**Background**

Teaching and research laboratories spin small samples many times a day, usually on a crowded bench. They need a quiet, air-cooled benchtop microcentrifuge for 1.5 and 2 mL tubes that one person can move and that is ready again soon after each run.

**Goals**

- Spin twelve 2 mL tubes at 12,000 g or more, measured at the bottom of the tube.
- Reach top speed within 16 s and stop within 16 s, fully loaded.
- Run with opposite tubes that differ by 0.1 g; stop by itself if the imbalance is gross.
- Keep samples within 15 K of the room after 30 minutes at top speed.
- Shut with one hand, at 20 N or less. The open lid stays up and does not slam.
- Hold a spilt full load, 24 mL, in the chamber.

**Constraints**

- Closed size at most 265 wide, 320 deep and 175 mm high, without the mains lead; at most 5.5 kg.
- Tubes: body 10.8, rim 13, length 40 mm, 3.5 g full. Also 0.5 mL tubes (hole 8.1 mm) and 0.2 mL tubes (mouth 6.1 mm, cone 17 degrees).
- Rotor and tube holders bear 121 °C steam for 20 minutes; everything else is wiped with 70% ethanol.
- 100 to 240 V through an IEC 60320 C14 inlet; room at 2 to 40 °C.
- IEC 61010-1 and IEC 61010-2-020, including a burst rotor. The lid stays locked while the rotor turns and when power fails, and can then be freed by hand.
- 3,000 a year, at a works cost of 320 euros.
- We machine, grind, weld, assemble and test in house. Regular suppliers offer sheet metal, stamping, spinning, extrusion, forging, sand, investment and die casting, plastic and rubber moulding, thermoforming, heat treatment, plating, painting, springs, circuit boards and catalogue parts.

**Design reasoning**

## What 12,000 g asks of the rotor

Twelve 13 mm rims need a mouth circle of at least 13 / (2 sin 15°) = 25 mm radius. I take 32.4 mm, which puts the mouths 16.8 mm apart. With the bores leaning 40 degrees, the outside of a tube's bottom runs at 59.3 mm and the sample at about 58.3 mm. There, 12,000 g needs 13,600 rpm. A 15,000 rpm catalogue motor allows 14,500 rpm, or 1,518 rad/s.

The load cases follow:

- A full tube pulls outward with 0.0035 × 0.045 × 1,518² = 360 N. Of this, 230 N runs along the bore into the tube's rim.
- A 0.1 g mismatch makes 10 N, turning at 242 Hz.
- The loaded rotor stores about 1.2 kJ, an estimate to be tested. All of it is free if the rotor bursts.

## Choices that set the layout

| Question | Taken | Rejected | Why it loses |
|---|---|---|---|
| Tubes | fixed angle | swinging buckets | twelve pivots, each under more than 300 N; more parts and drag |
| Drive | rotor on the motor's shaft | belt from a motor alongside | needs a second high-speed spindle; the direct stack already fits the height |
| Rotor seat | cone | plain bore and pin | 0.02 mm off centre adds 0.48 × 0.00002 × 1,518² = 22 N of imbalance, twice that of a 0.1 g mismatch |
| Motor mounting | rubber | rigid | passes the imbalance straight to the body |
| Lid lock | spring locks, solenoid opens | solenoid holds it locked | a power cut frees the lid over a turning rotor |
| Chassis | flat steel plate | die-cast chassis | a large tool, against the cost aim |
| Air | pumped by the rotor | fan | another part and its wiring |

The plate carries motor, supply, drive board, lock and rear bracket. The supply lies flat beside the motor, partly under the guard bowl.

## Centring the rotor and letting it sway

The rotor is 124 mm across, in 7075-T6. A free ring at its 94 m/s rim speed would carry 2,810 × 94² = 25 MPa, against a yield near 500 MPa. The 1.9 mm walls beside the bores carry more: their peak stress must be worked out, also for fatigue over many runs a day, and an overspeed test must confirm them. Both flanks follow the bores, which keeps the inertia low. A spherical seat supports each tube's rim all round.

The hub's cone leans 20 degrees a side. Since tan 20° = 0.36 exceeds the friction, the rotor lifts off freely. Even 500 N of clamp carries 500 × 0.15 × 8 / sin 20° = 1.8 N m; the run-up needs about 0.12 N m.

Three rubber mounts let motor and rotor turn about their common mass centre. I estimate the sway resonance near 2,000 rpm and the tilting one above 19,000 rpm. Softer mounts would bring the second down toward running speed. A heavy base would stop the machine from walking, but 5.5 kg rules that out, so it stands on four suction feet.

## Sixteen seconds up, sixteen down

Storing 1.2 kJ in 13 s takes 92 W on average, plus air drag. A 100 W motor, overloaded for those seconds, and a 120 W supply that gives 150 W for 10 s should do it, and cost less than a supply rated continuously for the peak. Braking sends the energy to an 8.2 ohm resistor on the plate, guarded by a 70 °C cut-out.

## If the rotor bursts

The bowl is 1.9 mm steel, 9.2 mm outside the rotor. Stretching the 20 mm of wall beside the rotor by a fifth absorbs about 17,000 mm³ × 350 MPa × 0.2 = 1.2 kJ. That only equals the energy set free, so a second steel ring, 4 mm thick and 12 mm high, is welded inside the wall, below the gasket and level with the rotor's rim. It adds 21,000 mm³ × 350 MPa × 0.2 = 1.5 kJ, for about 0.16 kg more. The wall ends at z 90 and the rotor reaches z 110, so a cast aluminium lid liner guards the rest. The casting hardly stretches, so a burst test must show whether it needs a steel lining.

The lock is sized for an estimated 1.1 kN at the striker. Its 2.5 mm pin, in double shear, carries 1,100 / (2 × 4.9) = 112 MPa. Bending governs: if the drafted legs, 5.4 mm apart at the pin, merely support it, it sees 550 × (2.7 − 0.86) / 1.53 = about 660 MPa, so a hardened pin must replace the soft ISO 2338 one.

## A lid that stays shut without power

The striker pushes a hook aside, and a spring snaps the hook back over the pin. To open, the solenoid pulls 17.4 mm below the hook's pivot. The nose must move 3.05 mm to let go and moves about 3.5 mm. A sprung lifter then raises the lid. Without power, a pen through the floor pushes the hook's tail.

Two switches in series, one on the hook and one under the striker, feed the motor's gate drivers. An open lid therefore stops the drive whatever the controller does.

At the hinge, two nested disc springs a side press on a fibre washer: 2 × 460 N × 5 mm × 0.24 = 1.1 N m. The nearly shut lid weighs on the hinge with about 0.53 N m. A single spring a side would give 0.55 N m, and wear might then let the lid fall.

The lifter has to beat weight and friction together, 1.6 N m. At the end of its stroke it still pushes with 10.9 N, 185 mm from the hinge, which makes 2.0 N m.

## Air through, spills held

Air enters through the floor, passes a 4 mm ring round the motor and leaves under the lid's rear arch. The bowl's trough holds about 40 mL below the ring round the motor.

Splashes above the trough could fall through that ring onto motor and mains supply, so a collar 12 mm high stands round it. The rotor turns 4 mm above the collar, which leaves the air about 850 mm², against 770 mm² in the ring itself.

## Materials and processes

| Pieces | Material | Process and what it asks |
|---|---|---|
| Housings, lid shell | PC-ABS V0 | injection moulding; 2.5 mm walls, draft, a slide for the panel |
| Lid liner, rear bracket | aluminium A380 | die casting; hinge faces milled, bores reamed |
| Rotor | aluminium 7075-T6 | forged, turned, drilled, hard-anodised, balanced; a plain bar blank would weigh 1.36 kg for a 0.48 kg rotor |
| Hub, nut, collar, lifter | stainless 303 | turned; reliefs and chamfers |
| Hinge pin | stainless 420, hardened and tempered | turned, hardened, ground |
| Guard bowl | steel DC01 | deep-drawn; round corners |
| Ring in the bowl; splash collar | mild steel S235; steel DC01 | rolled, welded in before the bowl is painted |
| Base plate, lock frame | mild steel S235 | laser-cut; frame bent |
| Motor plate; hook | steel DC01; stainless 304 | laser-cut, flat |
| Rotor cover, knob, sight glass; button; adapters | PC; acetal; PP | injection moulding; even walls |
| Keypad | PET | formed hot, routed |
| Feet | NBR | moulded over a bolt |
| Gasket, label, pane, light guide | foam, PET, PC | die-cut |

Bought: motor, supply, inlet with switch, fuse holder, solenoid, microswitches, mounts, brake resistor, cut-out, display, disc springs and fasteners. The two circuit boards and the coil springs are made to order.

## Building it from the plate up

1. Shrink the hub on the motor's shaft with the shaft's tail on an anvil, so that no force passes the bearings. Add the motor plate and set the motor on its mounts.
2. Fit supply, drive board, fuse holder, brake parts, lock and rear bracket; wire them; add posts and bowl, with ring and splash collar already welded in.
3. Screw on the tray and feet.
4. Build the panel into the upper housing and close the body.
5. Fit rotor, nut and cover.
6. Join liner, sight glass and shell; fit the hinge washers and springs, then the pin.

## Check against the brief

| Target | Verdict |
|---|---|
| 12 tubes, 12,000 g | about 13,700 g at 14,500 rpm; speed and rotor strength to be tested |
| 16 s up and down | to be tested; estimated 13.0 and 13.3 s |
| 0.1 g mismatch | to be tested at the first run-up |
| Stop at gross imbalance | missed: the drive board needs an accelerometer that cuts the drive, which the model doesn't have; its trip level has to be worked out from unbalanced run-ups |
| Samples within 15 K; room at 2 to 40 °C | to be tested |
| Quiet | not shown; noise at top speed to be measured, and a limit asked of the buyer |
| Lid shuts at 20 N | to be tested; estimated 17.5 N, of which the second disc spring a side takes 2.6 N and the stronger lifter spring that it calls for 1.6 N |
| Lid stays up, no slam | rests past centre at 92 degrees; slam to be tested |
| 24 mL spill | volume met: about 40 mL; splashes to be tested |
| Size, mass | met: 237 × 284 × 154 mm of 265 × 320 × 175, 4.9 kg of 5.5 |
| Tubes and adapters | met: bores 11.1 mm for 10.8 mm bodies, with adapters for both small sizes, 8.2 and 6.2 mm at the mouth for 8.1 and 6.1 |
| Steam, ethanol | materials suit both; cycles to be tested |
| 100 to 240 V, C14 | met by the bought supply and inlet |
| Lock, with and without power | holds by spring, pen release; the drive board must block the solenoid until the Hall sensors show standstill, which isn't in the model yet; to be tested |
| IEC standards, burst | missed until the hinge pin is sized for a burst and the striker pin hardened; then to be tested |
| 320 euros | not costed: needs quotes for 3,000 a year before release; served by the flat plate, peak-rated supply, forged rotor and lack of a fan |

Weak spots, all still open:

- The hook clears the striker by only about 0.5 mm. The tolerances of link, pivot and striker must be summed; if they use it up, the plunger needs a longer stroke.
- A burst would probably bend a soft hinge pin, so it is hardened. Its size is still missed: the burst's load on the lid has to be worked out before release, and until then the model keeps a pin of 5 mm that no sum supports.
- A splash may still pass through the 4 mm above the splash collar. Splashes and cooling must be tested with the collar in place.
- The rotor cover is no biological seal and is only wiped. Its off-centre button adds some imbalance, which the knob's window and ribs only partly offset; the knob needs a counterweight opposite the button.
- If frequent short runs trip the brake cut-out, the rotor coasts down. Runs back to back at 40 °C must be tested; if it trips, the resistor must move into the air stream.

design.py (build123d, millimetres) builds the pieces and their assembly, and ends with product, the parts list, where each made piece names the folder of its shop programs. Its other words: bodies: what moves as one, the first standing still; joins: how the copies of a body hold; joints: a tree, each at 0 in the pose drawn; stops: copies that meet at the end of a range; loops: pins that close a linkage; followers: pushed along until they touch; springs: their two ends; order: each copy with the way it comes from, and how far; show: about six seconds of the product at work; along: threaded on before the wire is fixed; yearly: how many are made in a year; spec: the ratings, loads, sizes and flows of such a product; harnesses: wires and cables with their ends, holds and runs, cut to length. Part 1 of 3:

FILE: design.py
"""Benchtop microcentrifuge, 12 x 2 mL, 14,500 rpm. The origin is the rotor's axis on the bench; the hinge lies at -y, the keypad at +y."""

from functools import cache
from math import cos, hypot, radians, sin, sqrt, tan

from build123d import *


UP = (Align.CENTER, Align.CENTER, Align.MIN)
DOWN = (Align.CENTER, Align.CENTER, Align.MAX)
CUT = Mode.SUBTRACT
CLEAR, SUNK_D = {2: 2.4, 3: 3.4, 4: 4.5}, 6.8  # clearance holes, and the countersink for ISO 10642 M3

# Housing. A plan is half width, y of the widest place, radius of the sides, y of the nose, y of the rear, corner radius.
WALL, DRAFT = 2.5, 1
CORNER_R, ROOT_R, SHUT_OFF = WALL / 2, 0.8, 4  # radii between walls and at the roots of ribs and bosses, and the lean at which a mould's halves shut
FLOOR_Z, SEAM_Z, RIM_Z, DECK_Z = 14.5, 50.5, 84, 93
BODY_PLAN = (118.5, -15, 340, 156, -112, 28)
UPPER_PLANS = {SEAM_Z: BODY_PLAN, 64: (116.8, -15, 336, 150.5, -111.7, 26), 86: (109, -15, 262, 131.5, -111.2, 14), 116: (95, -20, 200, 105.5, -110.5, 8)}
DECK_PLAN, DECK_DRAFT = (102.5, -8, 120, 102, -107, 8), 3
BELLY_R, BELLY_DRAFT, LIP, RIM_R = 22, 2.5, 2.5, 900  # RIM_R: the lid's seam rises to the front on this radius
NOTCH_W, NOTCH_Z, NOTCH_Y, SHOULDER_W = 87, 24, -103, 105
NOTCH_PARTING = Location((0, BODY_PLAN[4] + 0.2, SEAM_Z), (-SHUT_OFF, 0, 0))  # in the notch the mould parts on a plane that leans through the rear wall
MOUTH_R, MOUTH_Z, HOOD_W, HOOD_Z = 68, 87, 48.5, 86
WELLS, WELL_Z = [(-68, -55), (68, -55), (-60, 104), (60, 104)], 72
FEET = [(-70, -80), (70, -80), (-66, 82), (66, 82)]
FOOT_D, FOOT_STEM, FOOT_CUP, FOOT_STUD_Z = 35, 18.5, 4.2, 11.5  # a closed cup, moulded over the head of an M4 bolt
TRAY_SCREWS = [(-45, -62), (78, -25), (0, 134)]
LABEL, LABEL_T, LABEL_AT, LABEL_LEAN = (35, 10), 0.2, (62, -111.87, 56.5), 1.3

# Front panel: x across, y up its slope from the top edge, z out of the keypad's seat
PANEL_TILT, PANEL_TOP = 38, (0, 113.5, 106.5)
PANEL = Plane(PANEL_TOP, x_dir=(-1, 0, 0), z_dir=(0, cos(radians(PANEL_TILT)), sin(radians(PANEL_TILT))))
KEYPAD_W, KEYPAD_H, FILM, BAND_PROUD, BAND_CROWN = 88, 54, 0.28, 3.8, 360
WINDOW, WINDOW_Y = (55, 13), -14
PANE, PANE_Y, PANE_T = (61, 17), -13.5, 1  # the pane lies on a ledge under the film
KEYS = [(-25, -27.5), (-10.7, -27.5), (10.7, -27.5), (25, -27.5), (-18, -39.5), (0, -39.5), (18, -39.5)]
KEY_D, KEY_RISE, KEY_HOLE, KEY_TRAVEL, SWITCH_H = 11, 0.8, 5, 0.25, 8  # the keys are formed hot in a thicker film than is embossed cold
PANEL_SCREWS, PANEL_BOARD, PANEL_DEPTH = [(-35, -24), (35, -24), (-9, -47.5), (9, -47.5)], (80, 50), 7.5
PCB, DISPLAY, DISPLAY_PINS = 1.6, (60, 17), 16
LIGHT_GUIDE, LIGHT_GUIDE_T = (56.6, 15), 1.5  # lit from its ends; it carries the glass

# Lid
LID_GAP, LID_RIM_R, LID_OPEN, LID_DRAFT, LID_EDGE = 0.6, 870, 92, 6, 4  # the gap widens to the front, so that the lid can be pressed 1 mm past its latch
LID_PLAN = (108.5, -20, 250, 112.5, -111.3, 13)
LID_TOP, DOME_ALONG, DOME_ACROSS = 150, 206, 168
BAND_H, BAND_TOP, BAND_FOOT, BAND_NOSE = 4, 84, 96, 118.5
ARCH_R, ARCH_TOP = 68, 115
LINER_PLAN, LINER_NOSE, LINER_Z = (92, 0, 140, 91, -106, 3), 88, 94.3
CHANNEL_W, CHANNEL_Z = 64, 103
LINER_DOME = [(65, CHANNEL_Z), (52, 114), (49, 122), (41, 128), (18, 134)]
RIBS, RIB_PITCH = 7, 10.2
BRACE_Y, BRACE_T, BRACE_TOP, CHEEK_X, CHEEK_Y = -101.5, 3.4, 115, 40, (-104.8, -28)  # a cross wall and two cheeks tie the hinge arms to each other and to the dome
LID_SCREWS = [(-52, -85, 107), (52, -85, 107), (-30, 76, 120), (30, 76, 120)]
SIGHT_D, SKIRT, SKIRT_DRAFT = 14, 1.7, 0.6
LID_SENSOR, MAGNET_Z = (13, -8.8), 100  # the Hall sensor's place on the panel and the height of its magnet, whose poles lie along y

# Hinge and rear bracket
HINGE_Y, HINGE_Z, PIN_D, PIN_PLAY, PIN_L = -115, 84.5, 5, 0.05, 84
ARM_X, ARM_W, HUB_R, ARM_TOP, TAIL_Z = 37.7, 9.2, 5, 99.5, 72
COLLAR_X, COLLAR_D, COLLAR_W, COLLAR_PIN = -11, 6.5, 3, 1.5
LUG_FACE, ARM_FACE, THRUST_T = 31.9, 34.3, 1.5  # between these milled faces a fibre washer and two nested disc springs a side brake the lid with 1.1 N m
PIN_GROOVES = [(-ARM_X - 1.7, -ARM_X + 1.7, 4.4), (-20.8, -20.2, 4.4)]  # from, to, floor; the wide one takes the set screw
FACE_Y, BACK_Y, BRACKET_W, BRACKET_TOP, LUG_W, LUG_TOP = -122, -98, 64.6, 78.5, 7, 90
FACE_T = 1.8  # with its powder coat, the 2 mm panel that the inlet snaps into
BLOCK_Y, BLOCK_W, BLOCK_FOOT, BRACKET_TAP = -126, 6.5, 57, 10.5
BRACKET_SCREWS, SUNK_SCREWS = [(-28.5, -116), (28.5, -116)], [(-28.5, -103), (28.5, -103)]
INLET_Z, INLET_CUT, INLET_PANEL, INLET_DEPTH, ROCKER_Y, ROCKER_AXIS, ROCKER_TILT = 52.5, (27.5, 40), 2, 21, 9.5, 0.5, 9

# The rocker's click, measured from its axis: for each pole a sprung plunger rides over the ridge of a contact blade
POLES, ROCKER_WELL, ROCKER_FOOT, ROCKER_STEM, POCKET_TOP = (-2.5, 2.5), (16, 10.8), (7, 1.5), 7, 2
ROCKER_LEDGE = ROCKER_FOOT[0] * sin(radians(ROCKER_TILT)) + ROCKER_FOOT[1] * cos(radians(ROCKER_TILT))  # the rocker's ends land on it
CLICK_D, CLICK_L, CLICK_TRAVEL = 3, 4.5, 0.6
BLADE_L, BLADE_W, BLADE_T, BLADE_SLOPE, BLADE_SEAT = 10, 3.2, 0.5, 20, 11.5
RIDGE = BLADE_SEAT - BLADE_T - BLADE_L / 2 * tan(radians(BLADE_SLOPE))
CLICK_REACH = (RIDGE * cos(radians(BLADE_SLOPE)) - CLICK_D / 2) / cos(radians(BLADE_SLOPE + ROCKER_TILT))  # to the centre of the plunger's nose

# Chassis
PLATE_T, PLATE_TOP, PLATE_INSET, PLATE_BREAK = 4.76, 27.5, 10, 0.4
PLATE_Z = PLATE_TOP - PLATE_T
MOUNT_R, MOUNT_H, MOTOR_PLATE_T = 39, 15, 2.66
MOTOR_D, MOTOR_L, MOTOR_HOLES_R, SHAFT_D, SHAFT_TOP = 57, 34, 21, 8, 91
SHAFT_TAIL = 2  # the shaft stands out under the motor, and bears on the anvil while the hub is fitted
MOTOR_Z = PLATE_TOP + MOUNT_H + MOTOR_PLATE_T
POST_R, POST_H, TOOTHED_T = 38, 40, 0.5
BOWL_R, BOWL_T, BOWL_HOLE_R, TROUGH_R, TROUGH, GASKET_T = 71.2, 1.9, 32.5, 50, 5, 5  # the trough holds 40 mL below the screws and the motor's opening
BOWL_SEAT, BOWL_TOP = PLATE_TOP + POST_H + TOOTHED_T, DECK_Z - WALL - 0.5  # the wall rises behind the deck's collar, past the rotor's centre of mass
BOWL_Z = BOWL_SEAT - TROUGH
RING_T, RING_H, SPLASH_T, SPLASH_H = 4, 12, 1, 12  # the ring that helps the bowl hold a burst, and the collar round the motor's opening
SPACER_H = 6
BOARD_Z = PLATE_TOP + SPACER_H
SUPPLY_AT, SUPPLY, SUPPLY_HOLES, SUPPLY_PLUG = (-78, 0), (50.8, 76.2), (44.5, 69.9), (33, 10)
DRIVE_AT, DRIVE_BOARD, DRIVE_HOLES = (-12, 93), (76, 68), (68, 60)
FUSE_AT, FUSE_TABS, FUSE_PEG, EARTH_AT, EARTH_RING = (44, -80), (34, 13), 8, (-28, -72), PLATE_TOP + 3.7
BRAKE_AT, BRAKE_HOLES, BRAKE_LUG, BRAKE_TAGS = (88, -30), [(-10.7, 19.85), (10.7, -19.85)], 2.5, (70, 8)
CUTOUT_AT, CUTOUT_HOLES, CUTOUT_EAR, CUTOUT_TABS = (66, -29), 24, 0.7, (12, 20)  # opens the brake's circuit if the plate grows hot
TIES = {"mains": (-50, -76, 160), "supply": (-70, 66, 70), "motor": (-42, 42, 70), "hall": (33, 46, 100), "brake": (52, 27, -45), "lock": (76, 72, 140)}  # x, y and the wires' heading
TIE_HOLE, TIE_PITCH = 5, 10  # a cable tie passes round the bridge between two holes

# Rotor
PLACES, TUBE_ANGLE, BORE_D, BORE_DEPTH = 12, 40, 11.1, 36.5  # takes 1.5 and 2 mL tubes
BORE_R, BORE_Z, BORE_BREAK, DISH_FOOT = 32.4, 103.5, 0.3, 98.5  # the middle of a bore's mouth, its chamfer, and the lower edge of the tubes' seat
ROTOR_R, ROTOR_FOOT, ROTOR_RIM_R, ROTOR_TOP, COVER_SEAT_R, COVER_SEAT_Z = 62, 70, 45.5, 110, 42.6, 108  # the cover clears the caps' hinges
HUB_Z, HUB_TOP, CONE_D, CONE_Z, CONE_ANGLE = 86, 96, 12.5, 95.5, 20  # the rotor seats on a cone in any position and is driven by it
HUB_D, HUB_FOOT, HUB_BORE_D, THREAD_D, THREAD_PITCH, THREAD_TOP = 20, 80.5, 7.97, 8, 1.25, 106  # the hub is shrunk on the shaft
NUT_D, NUT_H, NUT_FLATS, NUT_TOP, STUD_D, STUD_TOP, CATCH_D = 28, 12, 13, 113.5, 5, 130.5, 3.5  # knurl, and a hexagon for the spanner
COVER_T, COVER_TOP, COVER_GUIDE = 1.5, 122, 5
KNOB_Z, KNOB_D, KNOB_H, KNOB_T, FLUTES = 119, 29.5, 10.5, 1.8, 24
BUTTON_W, BUTTON_OUT, BUTTON_BACK, BUTTON_TRAVEL, BUTTON_TURN, CATCH_T = 9, 17, -5.5, 1.5, 123, 2
TUBE_D, TUBE_L, TUBE_RIM_D, TUBE_RIM, TUBE_HINGE = 10.8, 40, 13, 1.2, 10.5
LOADED = {"Tube": (0, 6), "Large adapter": (2, 8), "Small adapter": (1, 4, 7, 10)}  # a balanced load

# Lid lock, turned about the rotor's axis to lie under the deck's slot: x along the hook's swing, y outward. Only slot and striker show.
LOCK = Rot(0, 0, -38)
SLOT_Y, SLOT_W = (73.2, 91.3), 7.6
LEGS, LEG_W, LEG_FOOT, STRIKER_Z, STRIKER_D = [(74.5, 78.3), (83.1, 90)], 6, 72.5, 76, 2.5
FRAME_T, FRAME_Y, FRAME_TOP, FRAME_X, FRAME_FOOT_Y, GUIDE_Y = 3.04, 78.7, 70, (-22, 4.5), 102, 94
HOOK_T, HOOK_Y, HOOK_SWING, HOOK_BACK, PIVOT_Z, PIVOT_D, PIVOT_L = 3.42, 79, 11, -4, 58, 6, 4
SOLENOID_L, SOLENOID_T, SOLENOID_AXIS, SOLENOID_HOLES, PLUNGER_EYE, PLUNGER_RING, STROKE = 39, 1.6, 13.1, 20, 31.3, 4.8, 3.6
LINK_X, LINK_Y, LINK_Z = 10, HOOK_Y + HOOK_T / 2, PLATE_TOP + SOLENOID_AXIS
SOLENOID_X = LINK_X + STROKE + PLUNGER_EYE
FORK_FLOOR, HEEL_R, HEEL_LEAN, LINK_SLOT = 3.8, 27, 13, (6.8, 3.5)  # the floor of the plunger's fork presses on the hook's heel, whose curve keeps the link pin in the middle of its slot
HEEL_Z = LINK_Z - HEEL_R * tan(radians(HEEL_LEAN / 2))
LIFTER_Y, LIFTER_D, LIFTER_FOOT, LIFT = 88.5, 4, 19, 7
CLIP_Z = FRAME_TOP - FRAME_T - LIFT - 0.6
CLIP_GROOVE = (CLIP_Z, CLIP_Z + 0.65, 3.2)  # for a DIN 6799 clip
FRAME_SCREWS, SWITCH_AT, SWITCH_HOLES, SWITCH_PRESSED = [(-7.5, 87), (-17, 87)], (-16.8, 43.7), 9.5, 11
LID_SWITCH_AT, LID_SWITCH_OFF, LID_LEVER, LID_PRESSED = (17.7, 63.25), 2, 26, 9.2  # pressed by the striker's foot; in series with the hook's switch
SWITCH_ARM = (8, 27, 55, 68.5)  # from and to, in x and in z


def polar(radius, start, count=3):
    return [(radius * cos(radians(a)), radius * sin(radians(a))) for a in range(start, start + 360, 360 // count)]


def corners(centre, size):
    return [(centre[0] + i * size[0] / 2, centre[1] + j * size[1] / 2) for i in (-1, 1) for j in (-1, 1)]


def at(place, *point):
    """A point of a placed piece, in the product's frame."""
    return tuple((place * Pos(*point)).position)


def way(place, *direction):
    """A direction of a placed piece, in the product's frame."""
    return tuple(Vector(at(place, *direction)) - place.position)


def turned(points, radius=0, rounded=()):
    """A solid about z from its half section; the corners with the listed numbers are rounded."""
    with BuildPart() as solid:
        with BuildSketch(Plane.XZ) as half:
            Polygon(*points, align=None)
            if rounded:
                fillet([half.vertices().sort_by_distance(points[k])[0] for k in rounded], radius)
        revolve()
    return solid.part


def plan(half, waist, side_r, nose, rear, corner, inset=0):
    """The housing's kind of outline: a flat rear, two side arcs and a round nose, all tangent."""
    centre, length = half - side_r, nose - waist
    nose_r = (side_r**2 - centre**2 - length**2) / (2 * (side_r - length))
    meet = Vector(centre, waist) + Vector(-centre, length - nose_r).normalized() * (side_r - inset)
    heel = centre + sqrt((side_r - inset) ** 2 - (rear + inset - waist) ** 2)
    with BuildSketch() as outline:
        with BuildLine():
            Line((-heel, rear + inset), (heel, rear + inset))
            RadiusArc((heel, rear + inset), meet, inset - side_r)
            ThreePointArc(meet, (0, nose - inset), (-meet.X, meet.Y))
            RadiusArc((-meet.X, meet.Y), (-heel, rear + inset), inset - side_r)
        make_face()
        fillet(outline.vertices().group_by(Axis.Y)[0], corner - inset)
    return outline.sketch


def prism(outline, z, height, taper=DRAFT):
    """An outline drawn up or down from z, narrowing by the taper."""
    with BuildPart() as solid:
        with BuildSketch(Plane.XY.offset(z)):
            add(outline)
        extrude(amount=height, taper=taper)
    return solid.part


def above_rim(lift=0, radius=RIM_R):
    """All that lies above the seam between housing and lid."""
    with BuildPart() as solid:
        with BuildSketch(Plane.YZ):
            with Locations((BODY_PLAN[4], RIM_Z + radius)):
                Circle(radius - lift)
            Rectangle(440, 440, mode=Mode.INTERSECT)
        extrude(amount=170, both=True)
    return solid.part


# ---- Housing

def tray_form(inset=0):
    with BuildPart() as form:
        add(prism(plan(*BODY_PLAN, inset), SEAM_Z, FLOOR_Z + inset - SEAM_Z, BELLY_DRAFT))
        fillet(form.edges().group_by(Axis.Z)[0], BELLY_R - inset)
    return form.part


def tray_notch():
    with BuildPart() as notch:
        with BuildSketch(Plane.XZ.offset(-BACK_Y)) as shape:
            with Locations((0, NOTCH_Z)):
                Trapezoid(NOTCH_W - 1, 30, 90 + DRAFT, align=(Align.CENTER, Align.MIN))
            fillet(shape.vertices().group_by(Axis.Y)[0], 4)
            with Locations((0, PLATE_Z - 0.3)):
                Trapezoid(BRACKET_W + 2, 3, 93, align=(Align.CENTER, Align.MIN))
        extrude(amount=16)
    return notch.part


def well(inset=0):
    """The tube that a housing screw is reached through; with the full inset, its bore."""
    return turned([(0, FLOOR_Z - inset), (7 - inset, FLOOR_Z - inset), (6.3 - inset, WELL_Z - inset), (0, WELL_Z - inset)], 2.9 - inset, [2])


def make_lower_housing():
    with BuildPart() as tray:
        add(tray_form())
        add(tray_form(WALL), mode=CUT)
        add(prism(plan(*BODY_PLAN, 1.15), SEAM_Z, -LIP - 0.3), mode=CUT)  # rebate for the upper housing's lip
        add(tray_notch(), mode=CUT)
        with Locations(*WELLS):
            add(well())
            fillet(tray.edges(Select.NEW).filter_by(lambda edge: edge.center().Z > FLOOR_Z + 2), CORNER_R)
            add(well(2), mode=CUT)
            Cylinder(2, 2 * WELL_Z, mode=CUT)
        with Locations(*[(x, y, FLOOR_Z + 1) for x, y in FEET + TRAY_SCREWS]):  # the base plate's seats
            Cone(4.5, 4.3, PLATE_Z - FLOOR_Z - 1, align=UP)
            fillet(tray.edges(Select.NEW), CORNER_R)
            Cylinder(CLEAR[4] / 2, 20, mode=CUT)
        with BuildSketch(Plane.XY.offset(FLOOR_Z)):  # air inlets, and the slot through which a pen frees the lid
            with Locations((0, 0), (SUPPLY_AT[0] + 6, 0), (DRIVE_AT[0], DRIVE_AT[1] - 8)):
                with GridLocations(0, 8, 1, 6):
                    SlotOverall(36, 4.5)
            with Locations(LOCK * Pos(LINK_X + 1.5, LINK_Y)):
                RectangleRounded(21, 5, 1.5)
        extrude(amount=WALL, mode=CUT)
    return tray.part


def keypad_outline(grow=0):
    half = KEYPAD_W / 2
    with BuildSketch() as outline:
        with BuildLine():
            ThreePointArc((-half - 0.5, -2.5), (0, 0), (half + 0.5, -2.5))
            Line((half + 0.5, -2.5), (half - 5, 3 - KEYPAD_H))
            ThreePointArc((half - 5, 3 - KEYPAD_H), (0, -KEYPAD_H), (5 - half, 3 - KEYPAD_H))
            Line((5 - half, 3 - KEYPAD_H), (-half - 0.5, -2.5))
        make_face()
        fillet(outline.vertices().group_by(Axis.Y)[-1], 7)
        fillet(outline.vertices().group_by(Axis.Y)[0], 17)
        if grow:
            offset(amount=grow)
    return outline.sketch


def front_band(inset):
    """The raised band that carries the keypad, with an upright chin above the seam."""
    with BuildPart() as band:
        for y, half in ((16, 49.5), (-75, 44)):
            with BuildSketch(Plane(PANEL.from_local_coords((0, y, 0)), x_dir=PANEL.x_dir, z_dir=-PANEL.y_dir)) as section:
                top, edge, sag = BAND_PROUD - inset, half - 0.5 * inset, half**2 / BAND_CROWN / 2
                with BuildLine():
                    crown = RadiusArc((-edge, top - sag), (edge, top - sag), BAND_CROWN)
                    Polyline(crown @ 1, (edge + 16, top - 26), (-edge - 16, top - 26), crown @ 0)
                make_face()
                fillet(section.vertices().group_by(Axis.Y)[-1], 6 - inset)
        loft(ruled=True)
        add(prism(plan(*BODY_PLAN, 0.5 + inset), SEAM_Z + 0.5, 70, 2), mode=Mode.INTERSECT)
    return band.part


def deck_block(inset, z, height, past=0):
    """The deck's outline, widening up or down from z. Its edge at z is rounded, unless it runs on past z."""
    with BuildPart() as block:
        add(prism(plan(*DECK_PLAN, inset - abs(height) * tan(radians(DECK_DRAFT))), z + height, past - height, DECK_DRAFT))
        if not past:
            fillet(block.edges().filter_by_position(Axis.Z, z - 1, z + 1), CORNER_R)
            split(bisect_by=Plane.YZ, keep=Keep.BOTTOM)
            mirror(about=Plane.YZ)
    return block.part


def over_rim(inset):
    """All that lies above the rim, and above deck and shoulders where they stand on it at the rear."""
    with BuildPart() as sky:
        add(above_rim(-inset))
        add(deck_block(inset, DECK_Z - inset, -15, 0 if inset else 25), mode=CUT)
        if not inset:
            fillet(sky.edges(Select.NEW), CORNER_R)
        with BuildSketch(Plane.XY.offset(DECK_Z - inset)):
            with Locations((0, DECK_PLAN[4])):
                Rectangle(SHOULDER_W - 2 * inset, 20)
        extrude(amount=-15, taper=-DECK_DRAFT, mode=CUT)
    return sky.part


def over_deck(inset):
    """All that lies above the deck, and above the rim where it rises past the deck at the front."""
    with BuildPart() as sky:
        add(above_rim(-inset))
        add(deck_block(1.5 - inset, DECK_Z - inset, 30, -25 if inset else 0))
        if inset:
            fillet(sky.edges(Select.NEW), CORNER_R)
        split(bisect_by=Plane.XY.offset(DECK_Z - inset))
    return sky.part


@cache
def upper_form(inset=0):
    """The upper housing as a solid; with an inset, what lies that far inside its skin. Each face of the wall is rounded in its inside corners."""
    with BuildPart() as form:
        for z, sizes in UPPER_PLANS.items():
            with BuildSketch(Plane.XY.offset(z)):
                add(plan(*sizes, inset * (1.15 if z > SEAM_Z else 1)))
        loft()
        add(front_band(inset))
        add(over_rim(inset), mode=CUT)
        if inset == WALL:
            fillet(form.edges(Select.NEW), CORNER_R)
        add(over_deck(inset), mode=CUT)
        with BuildSketch(PANEL.offset(-inset)) as seat:
            add(keypad_outline(0.4 + 0.7 * inset))
        extrude(amount=30, taper=-10, mode=CUT)
        if inset:  # inside, the back of the keypad's brow is upright, so that the core draws
            extrude(seat.sketch, 30, (0, -0.03, 1), mode=CUT)
    return form.part


def upper_notch():
    with BuildPart() as notch:
        with BuildSketch(NOTCH_PARTING):
            side = [(NOTCH_W / 2 + 0.2 * abs(y), y) for y in (-5, 0, 10)]  # upright, and drafted both ways from the parting
            Polygon(*side, *[(-x, y) for x, y in side[::-1]], align=None)
        extrude(amount=45, both=True)
        split(bisect_by=Plane.XZ.offset(-NOTCH_Y))
    return notch.part


def hood(inset=0):
    """The deck's round edge between the hinge lugs, where the air leaves."""
    with BuildPart() as solid:
        with BuildSketch(Plane.YZ):
            with Locations((NOTCH_Y, DECK_Z - 7.5)):
                Circle(7.5 - inset)
        extrude(amount=HOOD_W, both=True)
        with BuildSketch(Plane.XZ.offset(-NOTCH_Y)):
            with Locations((0, HOOD_Z)):
                Trapezoid(HOOD_W, 8, 90 - SHUT_OFF, align=(Align.CENTER, Align.MIN))
        extrude(amount=8, mode=Mode.INTERSECT)
    return solid.part


def window_hole():
    """The pane's rebate and the opening inside its ledge. Their sills lie level, so that the mould's slide leaves along y."""
    with BuildPart() as hole:
        for grow, depths in ((0.2, (0, PANE_T)), (-1, (PANE_T, WALL))):
            for depth in depths:
                with BuildSketch(PANEL.offset(-depth)):
                    with Locations((0, PANE_Y + PANE[1] / 2 + grow)):
                        RectangleRounded(PANE[0] + 3 * grow - 0.1 * depth, PANE[1] + 2 * grow + 0.85 * (PANE_T - depth), 1, align=(Align.CENTER, Align.MAX))
            loft()
    return hole.part


def upper_moulding():
    with BuildPart() as bosses:
        with Locations(*[(x, y, WELL_Z) for x, y in WELLS]):
            Cone(3.3, 3.7, DECK_Z + 6 - WELL_Z, align=UP)
            Cone(1.45, 1.25, DECK_Z + 6 - WELL_Z, align=UP, mode=CUT)
        add(upper_form(WALL / 2), mode=Mode.INTERSECT)
    with BuildPart() as shell:
        add(upper_form())
        add(upper_form(WALL), mode=CUT)
        with BuildPart():  # lip
            add(prism(plan(*BODY_PLAN, 1.35), SEAM_Z, -LIP))
            add(prism(plan(*BODY_PLAN, WALL), SEAM_Z, -LIP, -DRAFT), mode=CUT)
        add(bosses.part)
        fillet(shell.edges(Select.NEW).filter_by(GeomType.CIRCLE).group_by(SortBy.RADIUS)[-1], ROOT_R)
        add(upper_notch(), mode=CUT)
        with BuildPart():
            add(hood())
            add(hood(WALL), mode=CUT)
        add(turned([(0, MOUTH_Z), (MOUTH_R + 2, MOUTH_Z), (MOUTH_R + 2.2, DECK_Z - 1), (0, DECK_Z - 1)]))
        fillet(shell.edges(Select.NEW), CORNER_R)
        add(turned([(0, MOUTH_Z), (MOUTH_R, MOUTH_Z), (MOUTH_R + 0.3, DECK_Z - 1), (MOUTH_R + 1.3, DECK_Z), (0, DECK_Z)]), mode=CUT)
        with BuildSketch(Plane.XY.offset(DECK_Z)):
            with Locations(LOCK * Pos(0, sum(SLOT_Y) / 2)):
                RectangleRounded(SLOT_W, SLOT_Y[1] - SLOT_Y[0], 0.6)
        extrude(amount=-WALL, mode=CUT)
        add(window_hole(), mode=CUT)
    return shell.part


def make_upper_housing():
    with BuildPart() as shell:
        add(upper_moulding())
        with Locations(PANEL):  # under the keypad
            with Locations(*KEYS):
                Hole(KEY_HOLE / 2, WALL + 1)
            with Locations(*PANEL_SCREWS):
                Hole(CLEAR[3] / 2, WALL + 1)
                Cone(0, SUNK_D / 2, SUNK_D / 2, align=DOWN, mode=CUT)
    return shell.part


def foot_form():
    stem, cup = FOOT_STEM / 2, FOOT_D / 2
    return turned([(0, FOOT_CUP), (cup - 2.5, 0), (cup, 0), (cup, 2.4), (stem, 7), (stem, FLOOR_Z), (0, FLOOR_Z)], 1.5, [3, 4])


def make_foot_stud():
    with BuildPart() as bolt:
        with BuildSketch():
            RegularPolygon(3.5, 6, major_radius=False)
        extrude(amount=2.8)
        Cylinder(2, 16, align=DOWN)
    return bolt.part


def make_foot():
    with BuildPart() as foot:
        add(foot_form())
        with Locations(FOOT_STUD):
            add(make_foot_stud(), mode=CUT)
    return foot.part


def make_serial_label():
    with BuildPart() as label:
        with BuildSketch():
            RectangleRounded(*LABEL, 1.5)
        extrude(amount=LABEL_T)
    return label.part


# ---- Lid

def dome(inset=0):
    r, axis = DOME_ACROSS - inset, Axis((0, 0, LID_TOP - DOME_ALONG), (1, 0, 0))
    top, foot, end = [(x, LID_TOP - DOME_ACROSS + sqrt(radius**2 - x**2)) for x, radius in (((BAND_TOP - inset) / 2, r + BAND_H), ((BAND_FOOT - inset) / 2, r), (120, r))]
    with BuildPart() as solid:
        with BuildSketch(Plane(Location(axis.position, (-50, 0, 0)) * Location((0, 0, DOME_ALONG - LID_TOP), (90, 0, 0)))) as section:
            with BuildLine():
                Line(top, foot)
                RadiusArc(foot, end, r)
                Polyline(end, (end[0], 0), (0, 0))
                mirror(about=Plane.YZ)
                RadiusArc((-top[0], top[1]), top, r + BAND_H)
            make_face()
            fillet(section.vertices().group_by(Axis.Y)[-2] + section.vertices().group_by(Axis.Y)[-1], 7)
        revolve(axis=axis, revolution_arc=100)
    return solid.part


@cache
def lid_form(inset=0):
    """The lid as a solid, before it is cut at the seam; with an inset, what lies that far inside its skin."""
    with BuildSketch() as outline:
        add(plan(*LID_PLAN, inset))
        with BuildSketch():
            with Locations((0, BAND_NOSE - 130)):
                Circle(130 - inset)
            with Locations((0, 90)):
                Trapezoid(BAND_FOOT + 22 - 2.5 * inset, 40, 55, align=(Align.CENTER, Align.MIN), mode=Mode.INTERSECT)
        fillet(outline.vertices().filter_by_position(Axis.Y, 95, 120), 12)
        offset(amount=20 * tan(radians(LID_DRAFT)))
    with BuildPart() as form:
        add(prism(outline.sketch, RIM_Z - 20, 100, LID_DRAFT))
        add(dome(inset), mode=Mode.INTERSECT)
        roof = [edge for face in form.faces() if face.normal_at().Z > 0.3 for edge in face.edges()]
        fillet([edge for edge in roof if roof.count(edge) == 1], LID_EDGE - inset)
    return form.part


def arch():
    with BuildPart() as opening:
        with BuildSketch(Plane.XZ.offset(95)):
            with Locations((0, ARCH_TOP - ARCH_R)):
                Circle(ARCH_R)
            with Locations((0, RIM_Z - 5)):
                Rectangle(SHOULDER_W, 50, align=(Align.CENTER, Align.MIN), mode=Mode.INTERSECT)
                Trapezoid(SHOULDER_W + 4, LINER_Z + 5 - RIM_Z, 87, align=(Align.CENTER, Align.MIN))
        extrude(amount=18)
    return opening.part


def liner_outline(grow=0):
    with BuildSketch() as outline:
        add(plan(*LINER_PLAN, -grow))
        with Locations((0, LINER_NOSE + grow)):
            Rectangle(100, 10, align=(Align.CENTER, Align.MIN), mode=CUT)
    return outline.sketch


def lid_skirt():
    """The rib round the liner, with the radius at its outer root."""
    foot = LINER_Z + 0.3
    with BuildSketch() as outline:
        add(liner_outline(SKIRT))
        fillet(outline.vertices().group_by(Axis.Y)[-1], 12)
    with BuildPart() as skirt:
        add(prism(liner_outline(SKIRT + 3), foot, 50))
        with BuildPart(mode=CUT) as room:
            add(dome(WALL))
            add(prism(outline.sketch, foot, 50, -SKIRT_DRAFT), mode=CUT)
            fillet(room.edges(Select.NEW).filter_by_position(Axis.Z, foot, LID_TOP - 10), ROOT_R)
        add(prism(liner_outline(0.4), foot, 50, SKIRT_DRAFT), mode=CUT)
        add(lid_form(WALL / 2), mode=Mode.INTERSECT)
    return skirt.part


def make_lid_shell():
    with BuildPart() as bosses:
        with Locations(*LID_SCREWS):
            Cone(3.3, 3.6, 22, align=UP)
            Cone(1.45, 1.3, 22, align=UP, mode=CUT)
        add(lid_form(WALL / 2), mode=Mode.INTERSECT)
    with BuildPart() as shell:
        add(lid_form())
        add(lid_form(WALL), mode=CUT)
        add(above_rim(LID_GAP, LID_RIM_R), mode=Mode.INTERSECT)
        add(bosses.part)
        fillet(shell.edges(Select.NEW).sort_by(SortBy.LENGTH)[-len(LID_SCREWS):], ROOT_R)
        add(lid_skirt())
        add(arch(), mode=CUT)
        inner = [shell.faces().sort_by_distance((x, y, CHANNEL_Z))[0] for x, y in ((-LINER_PLAN[0], 5), (0, LINER_NOSE), (LINER_PLAN[0], 5))]
        fillet([face.edges().sort_by(Axis.Z)[-1] for face in inner], ROOT_R)  # the skirt's inner root
        with Locations((0, 0, LID_TOP)):
            Cylinder(SIGHT_D / 2 + 0.1, 10, mode=CUT)
    return shell.part


def liner_form(grow=0):
    """The room under the liner: air channel and dome; grown by the wall, its outside."""
    with BuildSketch() as channel:
        with Locations((0, -4)):
            Circle(75 + grow)
        lean = 0.47
        Polygon(*[(s * (CHANNEL_W / 2 + 1.1 * grow + lean * (y - LINER_PLAN[4])), y) for s, y in ((-1, -112), (1, -112), (1, -33), (-1, -33))], align=None)
    with BuildPart() as form:
        add(prism(channel.sketch, LINER_Z, CHANNEL_Z + grow - LINER_Z, 5))
        fillet(form.edges().group_by(Axis.Z)[-1].filter_by(lambda edge: edge.center().Y > -110), 1.5 + 0.5 * grow)
        dome_points = [(r + 0.6 * grow, z + grow) for r, z in LINER_DOME]
        add(turned([(0, CHANNEL_Z + grow), *dome_points, (0, dome_points[-1][1])], 6, [2, 3, 4]))
    return form.part


def hinge_arm(side):
    """Its back rises to the channel's roof, bevelled to clear the shell's arch; the left one has a tail."""
    rear, front, roof = HINGE_Y - HUB_R, HINGE_Y + HUB_R, CHANNEL_Z + WALL
    with BuildPart() as arm:
        with BuildSketch(Plane.YZ):
            Polygon((rear, HINGE_Z), (front, HINGE_Z), (NOTCH_Y - 1, LINER_Z), (NOTCH_Y + 9, LINER_Z), (NOTCH_Y + 8, roof), (BRACE_Y, roof), (front, ARM_TOP), (rear - 0.25, LINER_Z), align=None)
            with Locations((HINGE_Y, HINGE_Z)):
                Circle(HUB_R)
            if side < 0:
                Polygon((rear, HINGE_Z), (rear + 0.4, TAIL_Z), (HINGE_Y - 0.5, TAIL_Z), (HINGE_Y + 2, HINGE_Z), align=None)
        extrude(amount=ARM_W, both=True)
        with BuildSketch(Plane.XZ.offset(90)):
            half = ARM_W / 2
            section = [(half, LINER_Z), (half - 0.3, ARM_TOP), (0.6 - half, roof), (-half, LINER_Z), (0.55 - half, TAIL_Z), (half - 0.55, TAIL_Z)]
            Polygon(*[(side * x, z) for x, z in section], align=None)
        extrude(amount=40, mode=Mode.INTERSECT)
    return arm.part


def arm_brace():
    with BuildSketch() as walls:
        with Locations((0, BRACE_Y)):
            Rectangle(2 * CHEEK_X, BRACE_T)
        with Locations((0, sum(CHEEK_Y) / 2)), GridLocations(2 * CHEEK_X, 0, 2, 1):
            RectangleRounded(BRACE_T, CHEEK_Y[1] - CHEEK_Y[0], 1)
        fillet(walls.vertices().filter_by_position(Axis.Y, BRACE_Y, BRACE_Y + BRACE_T), 1.5)
    return prism(walls.sketch, LINER_Z + WALL, BRACE_TOP - LINER_Z - WALL, 1.5)


def liner_boss(top, inset=0):
    """The seat of a lid screw; with the full inset, the pocket for its head."""
    return turned([(0, LINER_Z), (5.7 - inset + (top - LINER_Z) / 30, LINER_Z), (5.7 - inset, top - inset), (0, top - inset)])


def liner_casting():
    with BuildPart() as liner:
        add(liner_form(WALL))
        add(prism(liner_outline(), LINER_Z, 60, 2), mode=Mode.INTERSECT)
        add(prism(liner_outline(), LINER_Z, WALL, 2))
        for k in range(RIBS):
            x = (k - RIBS // 2) * RIB_PITCH
            with BuildSketch(Plane.XY.offset(CHANNEL_Z + 1)):
                with Locations((x, -78)):
                    SlotOverall(53, 2.4, rotation=90)
            extrude(amount=ARCH_TOP - ARCH_R + sqrt(ARCH_R**2 - x**2) - CHANNEL_Z - 2, taper=3)
        for side in (-1, 1):
            with Locations((side * ARM_X, 0)):
                add(hinge_arm(side))
        add(arm_brace())
        add(liner_form(), mode=CUT)
        for x, y, top in LID_SCREWS:
            with Locations((x, y)):
                add(liner_boss(top))
                add(liner_boss(top, 2), mode=CUT)
                Cylinder(2, top, align=UP, mode=CUT)
        with Locations((0, 0, LINER_DOME[-1][1])):
            Cylinder(LINER_DOME[-1][0] - 1, 10, mode=CUT)
        with BuildSketch(Plane.XY.offset(LINER_Z)):  # the striker's two legs
            for inner, outer in LEGS:
                with Locations(LOCK * Pos(0, (inner + outer) / 2)):
                    RectangleRounded(LEG_W, outer - inner, 1)
        extrude(amount=LEG_FOOT - LINER_Z, taper=DRAFT)
    return liner.part


def make_lid_liner():
    with BuildPart() as liner:
        add(liner_casting())
        with Locations((0, HINGE_Y, HINGE_Z + HUB_R + 0.5)):
            Box(2 * ARM_FACE, 20, 20, align=DOWN, mode=CUT)
        with Locations(Location((0, HINGE_Y, HINGE_Z), (0, 90, 0))):
            Cylinder(PIN_D / 2, 2 * PIN_L, mode=CUT)
        with Locations(Location((-ARM_X, HINGE_Y, HINGE_Z), (90, 0, 0))):
            Cylinder(1.5, 10, align=UP, mode=CUT)
        with Locations(LOCK * Location((0, sum(SLOT_Y) / 2, STRIKER_Z), (90, 0, 0))):
            Cylinder(STRIKER_D / 2 - 0.01, 20, mode=CUT)
    return liner.part


def make_sight_glass():
    r, z = LINER_DOME[-1][0], LINER_DOME[-1][1] + WALL
    top, neck = LID_TOP + BAND_H - 0.2, SIGHT_D / 2
    under = top - WALL - 0.2
    outside = [(0, top), (neck - 0.1, top), (neck, under), (neck + 1.5, under - 0.1), (r - 0.5, z + 1.6), (r + 1.4, z + 1.6), (r + 1.5, z)]
    return turned(outside + [(r - 1.5, z), (neck - 1.2, under - 0.6), (neck - 1.4, top - 1.6), (0, top - 1.6)])


def make_hinge_pin():
    with BuildPart() as pin:
        Cylinder((PIN_D - PIN_PLAY) / 2, PIN_L)
        chamfer(pin.edges().filter_by(GeomType.CIRCLE), 0.4)
        for start, end, floor in PIN_GROOVES:
            with Locations((0, 0, start)):
                add(make_ring(floor, 2 * PIN_D, end - start), mode=CUT)
        with Locations(Location((0, 0, COLLAR_X), (90, 0, 0))):
            Cylinder(COLLAR_PIN / 2, 10, mode=CUT)
    return pin.part


def make_collar():
    with BuildPart() as collar:
        Cylinder(COLLAR_D / 2, COLLAR_W)
        Hole(PIN_D / 2)
        Cylinder(COLLAR_PIN / 2 + 0.05, 10, rotation=(90, 0, 0), mode=CUT)
    return collar.part


def rear_extrude(points, y, taper=DRAFT, radius=1):
    """An outline in x and z, drawn from the bracket's back toward the rear as far as y."""
    with BuildPart() as solid:
        with BuildSketch(Plane.XZ.offset(-BACK_Y)) as outline:
            Polygon(*points, align=None)
            fillet(outline.vertices(), radius)
        extrude(amount=BACK_Y - y, taper=taper)
    return solid.part


def span(x0, x1, z0, z1):
    return (x0, z0), (x1, z0), (x1, z1), (x0, z1)


def bracket_casting():
    half, foot = BRACKET_W / 2 + 0.3, PLATE_TOP - 0.7  # the foot is milled flat
    stop = HINGE_Z + (LINER_Z - HINGE_Z) * cos(radians(LID_OPEN)) - (HUB_R + 0.25) * sin(radians(LID_OPEN))
    with BuildPart() as bracket:
        add(rear_extrude(span(-half, half, foot, BRACKET_TOP + 0.4), FACE_Y))
        add(rear_extrude(span(-46, 46, foot, LUG_TOP), BACK_Y - WALL, 3))  # back wall
        for side in (-1, 1):
            add(rear_extrude(span(side * 43.5, side * 46, foot, BRACKET_TOP), -106.5, 2, 0.6))  # flanks and sills of the two pockets
            add(rear_extrude(span(side * 30, side * 46, foot, PLATE_TOP + WALL), -106.5, 2, 0.6))
            with BuildPart() as lug:
                add(rear_extrude(span(side * (half - LUG_W - 0.6), side * half, BRACKET_TOP - 2, LUG_TOP), FACE_Y, radius=0.8))
                with BuildSketch(Plane.YZ) as flank:
                    Polygon((FACE_Y, 0), (0, 0), (0, LUG_TOP + 1.7), (FACE_Y, LUG_TOP - 0.6), align=None)
                    fillet(flank.vertices(), HUB_R)
                extrude(amount=half, both=True, mode=Mode.INTERSECT)
        add(rear_extrude(span(half - 1, half + BLOCK_W + 1, BLOCK_FOOT, stop + (BACK_Y - BLOCK_Y - 1) * tan(radians(DRAFT))), BLOCK_Y, radius=0.8))  # the lid's stop
        inner, corner = half - WALL, half - 8
        hollow = [(corner - 0.5, foot + 3.2), (corner, foot + 9), (inner, foot + 9.5), (inner, BRACKET_TOP - 2)]
        add(rear_extrude(hollow + [(-x, z) for x, z in hollow[::-1]], FACE_Y + FACE_T, 2, 1.5), mode=CUT)
        add(rear_extrude(span(inner - 4, half + BLOCK_W - 1.2, BLOCK_FOOT + WALL, BRACKET_TOP - 2.5), FACE_Y + FACE_T, 2, 1.2), mode=CUT)
        with BuildSketch(Plane.XZ.offset(-FACE_Y - FACE_T)):  # the inlet's cut-out has its size where the snaps catch, and widens outward
            with Locations((0, INLET_Z)):
                RectangleRounded(*INLET_CUT, 1.5)
        extrude(amount=FACE_T, taper=-3, mode=CUT)
    return bracket.part


LUG_FACE_Y, LUG_FACE_Z, LUG_CUTTER = HINGE_Y + 5.5, HINGE_Z - 5.2, 6.35  # where the lugs' milled faces end


def make_rear_bracket():
    with BuildPart() as bracket:
        add(bracket_casting())
        split(bisect_by=Plane.XY.offset(PLATE_TOP))
        with BuildSketch(Plane.XY.offset(LUG_FACE_Z)):
            with Locations(*[(side * (LUG_FACE + LUG_CUTTER / 2), LUG_FACE_Y - 10) for side in (-1, 1)]):
                SlotCenterToCenter(20, LUG_CUTTER, rotation=90)
        extrude(amount=12, mode=CUT)
        with Locations(*[(x, y, PLATE_TOP) for x, y in BRACKET_SCREWS + SUNK_SCREWS]):
            Cylinder(1.5, BRACKET_TAP, align=UP, mode=CUT)
        with Locations(Location((0, HINGE_Y, HINGE_Z), (0, 90, 0))):
            Cylinder(PIN_D / 2, PIN_L, mode=CUT)
    return bracket.part


# ---- Chassis

MOUNTS, POSTS, MOTOR_SCREWS = polar(MOUNT_R, 60), polar(POST_R, 0), polar(MOTOR_HOLES_R, 0)
SPACERS = corners(SUPPLY_AT, SUPPLY_HOLES) + corners(DRIVE_AT, DRIVE_HOLES)
SOLENOID_SCREWS = [at(LOCK, SOLENOID_X + side * SOLENOID_HOLES / 2, LINK_Y)[:2] for side in (-1, 1)]
LOCK_SCREWS = [at(LOCK, *point)[:2] for point in FRAME_SCREWS]
BRAKE_SCREWS = [(BRAKE_AT[0] + x, BRAKE_AT[1] + y) for x, y in BRAKE_HOLES]
CUTOUT_SCREWS = [(CUTOUT_AT[0], CUTOUT_AT[1] + side * CUTOUT_HOLES / 2) for side in (-1, 1)]
PLATE_TAPS = {3: SPACERS + BRAKE_SCREWS + CUTOUT_SCREWS, 4: FEET + TRAY_SCREWS + MOUNTS + POSTS + [EARTH_AT]}
PLATE_HOLES = {CLEAR[3]: BRACKET_SCREWS + SOLENOID_SCREWS + [FUSE_AT, (FUSE_AT[0] + FUSE_PEG, FUSE_AT[1])], CLEAR[4]: LOCK_SCREWS}


def plate_outline():
    with BuildSketch() as outline:
        add(plan(*BODY_PLAN, PLATE_INSET))
        with Locations((0, FACE_Y)):
            RectangleRounded(BRACKET_W + 1, 30, 1, align=(Align.CENTER, Align.MIN))  # the tongue under the rear bracket
        with Locations(*WELLS):
            Circle(7.5, mode=CUT)
        Circle(28, mode=CUT)  # air passes here, through the window and round the edge; under the mains supply the plate is closed
        with Locations((DRIVE_AT[0], DRIVE_AT[1] - 3)):
            RectangleRounded(40, 50, 6, mode=CUT)
        with Locations(*[Location((x, y), heading) for x, y, heading in TIES.values()]), GridLocations(0, TIE_PITCH, 1, 2):
            Circle(TIE_HOLE / 2, mode=CUT)
        with Locations(LOCK * Pos(LINK_X + 3.5, LINK_Y)):
            RectangleRounded(18, 5, 1.5, mode=CUT)
        with Locations(LOCK * Pos(0, LIFTER_Y)):
            Circle(3.2, mode=CUT)
    return outline.sketch


def make_base_plate():
    with BuildPart() as plate:
        extrude(plate_outline(), PLATE_T, dir=(0, 0, 1))
        chamfer(plate.faces().sort_by(Axis.Z)[0].outer_wire().edges(), PLATE_BREAK)  # a hand meets this edge at the tongue
        for d, places in (PLATE_TAPS | PLATE_HOLES).items():
            with Locations(*places):
                Hole(d / 2)
        with Locations(*[Location(point, (180, 0, 0)) for point in SUNK_SCREWS]):
            CounterSinkHole(CLEAR[3] / 2, SUNK_D / 2, counter_sink_angle=90)
    return plate.part


def make_motor_plate():
    with BuildPart() as plate:
        with BuildSketch() as outline:
            Circle(MOTOR_D / 2)
            with PolarLocations(MOUNT_R / 2, 3, 60):
                SlotCenterToCenter(MOUNT_R, 15)
            fillet(outline.vertices().filter_by(lambda v: Vector(v).length < MOUNT_R - 5), 4)
            Circle(12, mode=CUT)
            with Locations(*MOUNTS, *MOTOR_SCREWS):
                Circle(CLEAR[4] / 2, mode=CUT)
        extrude(amount=MOTOR_PLATE_T)
    return plate.part


def bowl_form(lift=0):
    """The bowl as a solid; with a lift of one thickness, its inside."""
    slope, wall = lift * tan(radians(17.5)), BOWL_R + BOWL_T - lift
    points = [(0, BOWL_SEAT + lift), (TROUGH_R - 7 + slope, BOWL_SEAT + lift), (TROUGH_R + slope, BOWL_Z + lift), (wall, BOWL_Z + lift), (wall, BOWL_TOP), (0, BOWL_TOP)]
    with BuildPart() as form:
        with BuildSketch(Plane.XZ) as half:
            Polygon(*points, align=None)
            for k, radius in ((1, 3 + lift), (2, 6 - lift), (3, 8 - lift)):
                fillet(half.vertices().sort_by_distance(points[k])[0], radius)
        revolve()
    return form.part


def make_guard_bowl():
    with BuildPart() as bowl:
        add(bowl_form())
        add(bowl_form(BOWL_T), mode=CUT)
        with Locations((0, 0, BOWL_SEAT)):
            Cylinder(BOWL_HOLE_R, 20, mode=CUT)
            with Locations(*POSTS):
                Cylinder(CLEAR[4] / 2, 10, mode=CUT)
    return bowl.part


def make_guard_ring():
    """Welded inside the bowl's wall, level with the rotor's rim; bevelled to clear the bowl's round corner."""
    outside = BOWL_R - 0.05
    return turned([(outside - RING_T, 0), (outside - 0.5, 0), (outside, 1), (outside, RING_H), (outside - RING_T, RING_H)])


def make_splash_collar():
    """Welded on the bowl's floor, it keeps splashes out of the air's way round the motor."""
    return make_ring(2 * BOWL_HOLE_R, 2 * (BOWL_HOLE_R + SPLASH_T), SPLASH_H)


def make_bowl_gasket():
    """Stuck under the deck's collar; the bowl's wall squeezes its width by a quarter."""
    with BuildPart() as gasket:
        Cylinder(BOWL_R + 1.8, GASKET_T, align=DOWN)
        Hole(MOUTH_R - 2)
    return gasket.part


# ---- Rotor

def bore(k):
    """The mouth of a tube's bore, z out of it."""
    return Rot(0, 0, k * 360 / PLACES) * Location((BORE_R, 0, BORE_Z), (0, -TUBE_ANGLE, 0))


DISH_Z = BORE_Z + BORE_R / tan(radians(TUBE_ANGLE))
DISH_R = hypot(BORE_R, DISH_Z - BORE_Z, TUBE_RIM_D / 2)


def dish(z):
    """The tubes' seat is a sphere about the point where the bores' axes meet, so that each rim bears all round."""
    return sqrt(DISH_R**2 - (DISH_Z - z) ** 2), z

def cone(z):
    return CONE_D / 2 + (CONE_Z - z) * tan(radians(CONE_ANGLE)), z


ROTOR_UNDERSIDE = [cone(CONE_Z), cone(HUB_Z), (37.4, HUB_Z), (50.8, ROTOR_FOOT), (ROTOR_R - 4, ROTOR_FOOT), (ROTOR_R, ROTOR_FOOT + 4)]
ROTOR_OUTSIDE = [(ROTOR_R, 79.8), (ROTOR_RIM_R, 99.5), (ROTOR_RIM_R, ROTOR_TOP - 0.6), (ROTOR_RIM_R - 0.6, ROTOR_TOP)]  # both flanks follow the bores with a wall of 1.9
ROTOR_DISH = [(COVER_SEAT_R + 0.8, ROTOR_TOP), (COVER_SEAT_R, ROTOR_TOP - 0.8), (COVER_SEAT_R, COVER_SEAT_Z), dish(COVER_SEAT_Z), dish(DISH_FOOT), (23.5, HUB_TOP), (CONE_D / 2, HUB_TOP)]
ROTOR_BLEND = 4


def drilled(d, depth):
    """A blind hole down from z = 0, with the drill's point."""
    return turned([(0, 0), (d / 2, 0), (d / 2, -depth), (0, -depth - 0.3 * d)])


def make_rotor():
    with BuildPart() as rotor:
        add(turned(ROTOR_UNDERSIDE + ROTOR_OUTSIDE + ROTOR_DISH, ROTOR_BLEND, [2, 7]))
        with BuildSketch(Plane.XZ):
            with BuildLine():
                seat = RadiusArc(dish(COVER_SEAT_Z), dish(DISH_FOOT), DISH_R)
                Line(seat @ 1, seat @ 0)
            make_face()
        revolve(mode=CUT)
        with Locations(*[bore(k) for k in range(PLACES)]):
            add(drilled(BORE_D, BORE_DEPTH), mode=CUT)
            Cone(BORE_D / 2 - 1, BORE_D / 2 + BORE_BREAK, 1 + BORE_BREAK, align=DOWN, mode=CUT)
    return rotor.part


CONE_TOP, CONE_FOOT = CONE_Z - 0.2, CONE_Z - (HUB_D - CONE_D) / 2 / tan(radians(CONE_ANGLE))
HUB_OUTSIDE = [(THREAD_D / 2 - 0.8, THREAD_TOP), (THREAD_D / 2, THREAD_TOP - 0.8), (THREAD_D / 2, CONE_TOP + 2), (3.1, CONE_TOP + 2), (3.1, CONE_TOP), cone(CONE_TOP), cone(CONE_FOOT), (HUB_D / 2, HUB_FOOT)]
HUB_BORE = SHAFT_TOP - HUB_FOOT


def make_drive_hub():
    with BuildPart() as hub:
        add(turned([(0, THREAD_TOP), *HUB_OUTSIDE, (0, HUB_FOOT)]))
        with Locations(Location((0, 0, HUB_FOOT), (180, 0, 0))):
            add(drilled(HUB_BORE_D, HUB_BORE), mode=CUT)
            Cone(HUB_BORE_D / 2 - 0.6, HUB_BORE_D / 2 + 0.4, 1, align=DOWN, mode=CUT)
    return hub.part


CATCH_Z, NUT_BORE, NUT_NECK, KNURL_TOP = (KNOB_Z - 0.3, KNOB_Z + CATCH_T + 0.35), 13.5, 14.8, HUB_TOP + NUT_H
NUT_OUTSIDE = [(0.8, STUD_TOP), (STUD_D / 2, STUD_TOP - 3), (STUD_D / 2, CATCH_Z[1]), (CATCH_D / 2, CATCH_Z[1]), (CATCH_D / 2, CATCH_Z[0]), (STUD_D / 2, CATCH_Z[0]), (STUD_D / 2, NUT_TOP),
               (NUT_NECK / 2 - 0.5, NUT_TOP), (NUT_NECK / 2, NUT_TOP - 0.5), (NUT_NECK / 2, KNURL_TOP), (NUT_D / 2 - 0.6, KNURL_TOP), (NUT_D / 2, KNURL_TOP - 0.6),
               (NUT_D / 2, HUB_TOP + 0.6), (NUT_D / 2 - 0.6, HUB_TOP)]


def make_rotor_nut():
    with BuildPart() as nut:
        add(turned([(0, STUD_TOP), *NUT_OUTSIDE, (0, HUB_TOP)]))
        with BuildSketch(Plane.XY.offset(KNURL_TOP)):
            Circle(NUT_D / 2)
            RegularPolygon(NUT_FLATS / 2, 6, major_radius=False, mode=CUT)
        extrude(amount=NUT_TOP - KNURL_TOP, mode=CUT)
        with Locations(Location((0, 0, HUB_TOP), (180, 0, 0))):
            add(drilled(THREAD_D - THREAD_PITCH + 0.05, NUT_BORE), mode=CUT)
            Cylinder(THREAD_D / 2, NUT_BORE - 2.5, align=DOWN, mode=CUT)
    return nut.part


def cover_form(inset=0):
    r, top, floor = COVER_SEAT_R - 0.15 - inset, COVER_TOP - inset, KNOB_Z - inset
    with BuildPart() as form:
        with BuildSketch(Plane.XZ) as half:
            points = [(0, COVER_SEAT_Z), (r, COVER_SEAT_Z), (r - 0.8, top), (22 + 0.3 * inset, top), (18 + 0.3 * inset, floor), (0, floor)]
            Polygon(*points, align=None)
            for k, radius in ((2, 9 - inset), (3, 4 - inset), (4, 2 + inset)):
                fillet(half.vertices().sort_by_distance(points[k])[0], radius)
        revolve()
    return form.part


def make_rotor_cover():
    with BuildPart() as cover:
        add(cover_form())
        add(cover_form(COVER_T), mode=CUT)
        with Locations((0, 0, KNOB_Z - COVER_GUIDE)):  # a guide longer than the stud's neck keeps the cover centred while it is pushed on
            Cone(STUD_D / 2 + 1.5, STUD_D / 2 + 1.6, COVER_GUIDE, align=UP)
            Cone(STUD_D / 2 + 0.75, STUD_D / 2, 0.75, align=UP, mode=CUT)
        with Locations((0, 0, KNOB_Z)):
            Hole(STUD_D / 2 + 0.15)
            with PolarLocations(KNOB_D / 2 - KNOB_T - 1.2, 4, 45):  # pegs that centre the knob for welding
                Cylinder(1, 1.2, align=UP)
    return cover.part


KNOB_ROOM, BUTTON_H, SPRING_SEAT = (KNOB_D / 2 - KNOB_T, KNOB_H - KNOB_T), 7.5, -12.3


def knob_window():
    with BuildPart() as window:
        with BuildSketch(Plane.YZ.offset(10)):
            with Locations((0, KNOB_Z)):
                Trapezoid(BUTTON_W + 1.4, BUTTON_H + 0.3, 90 - SHUT_OFF, align=(Align.CENTER, Align.MIN))  # the mould shuts on these leaning sides
        extrude(amount=6)
    return window.part
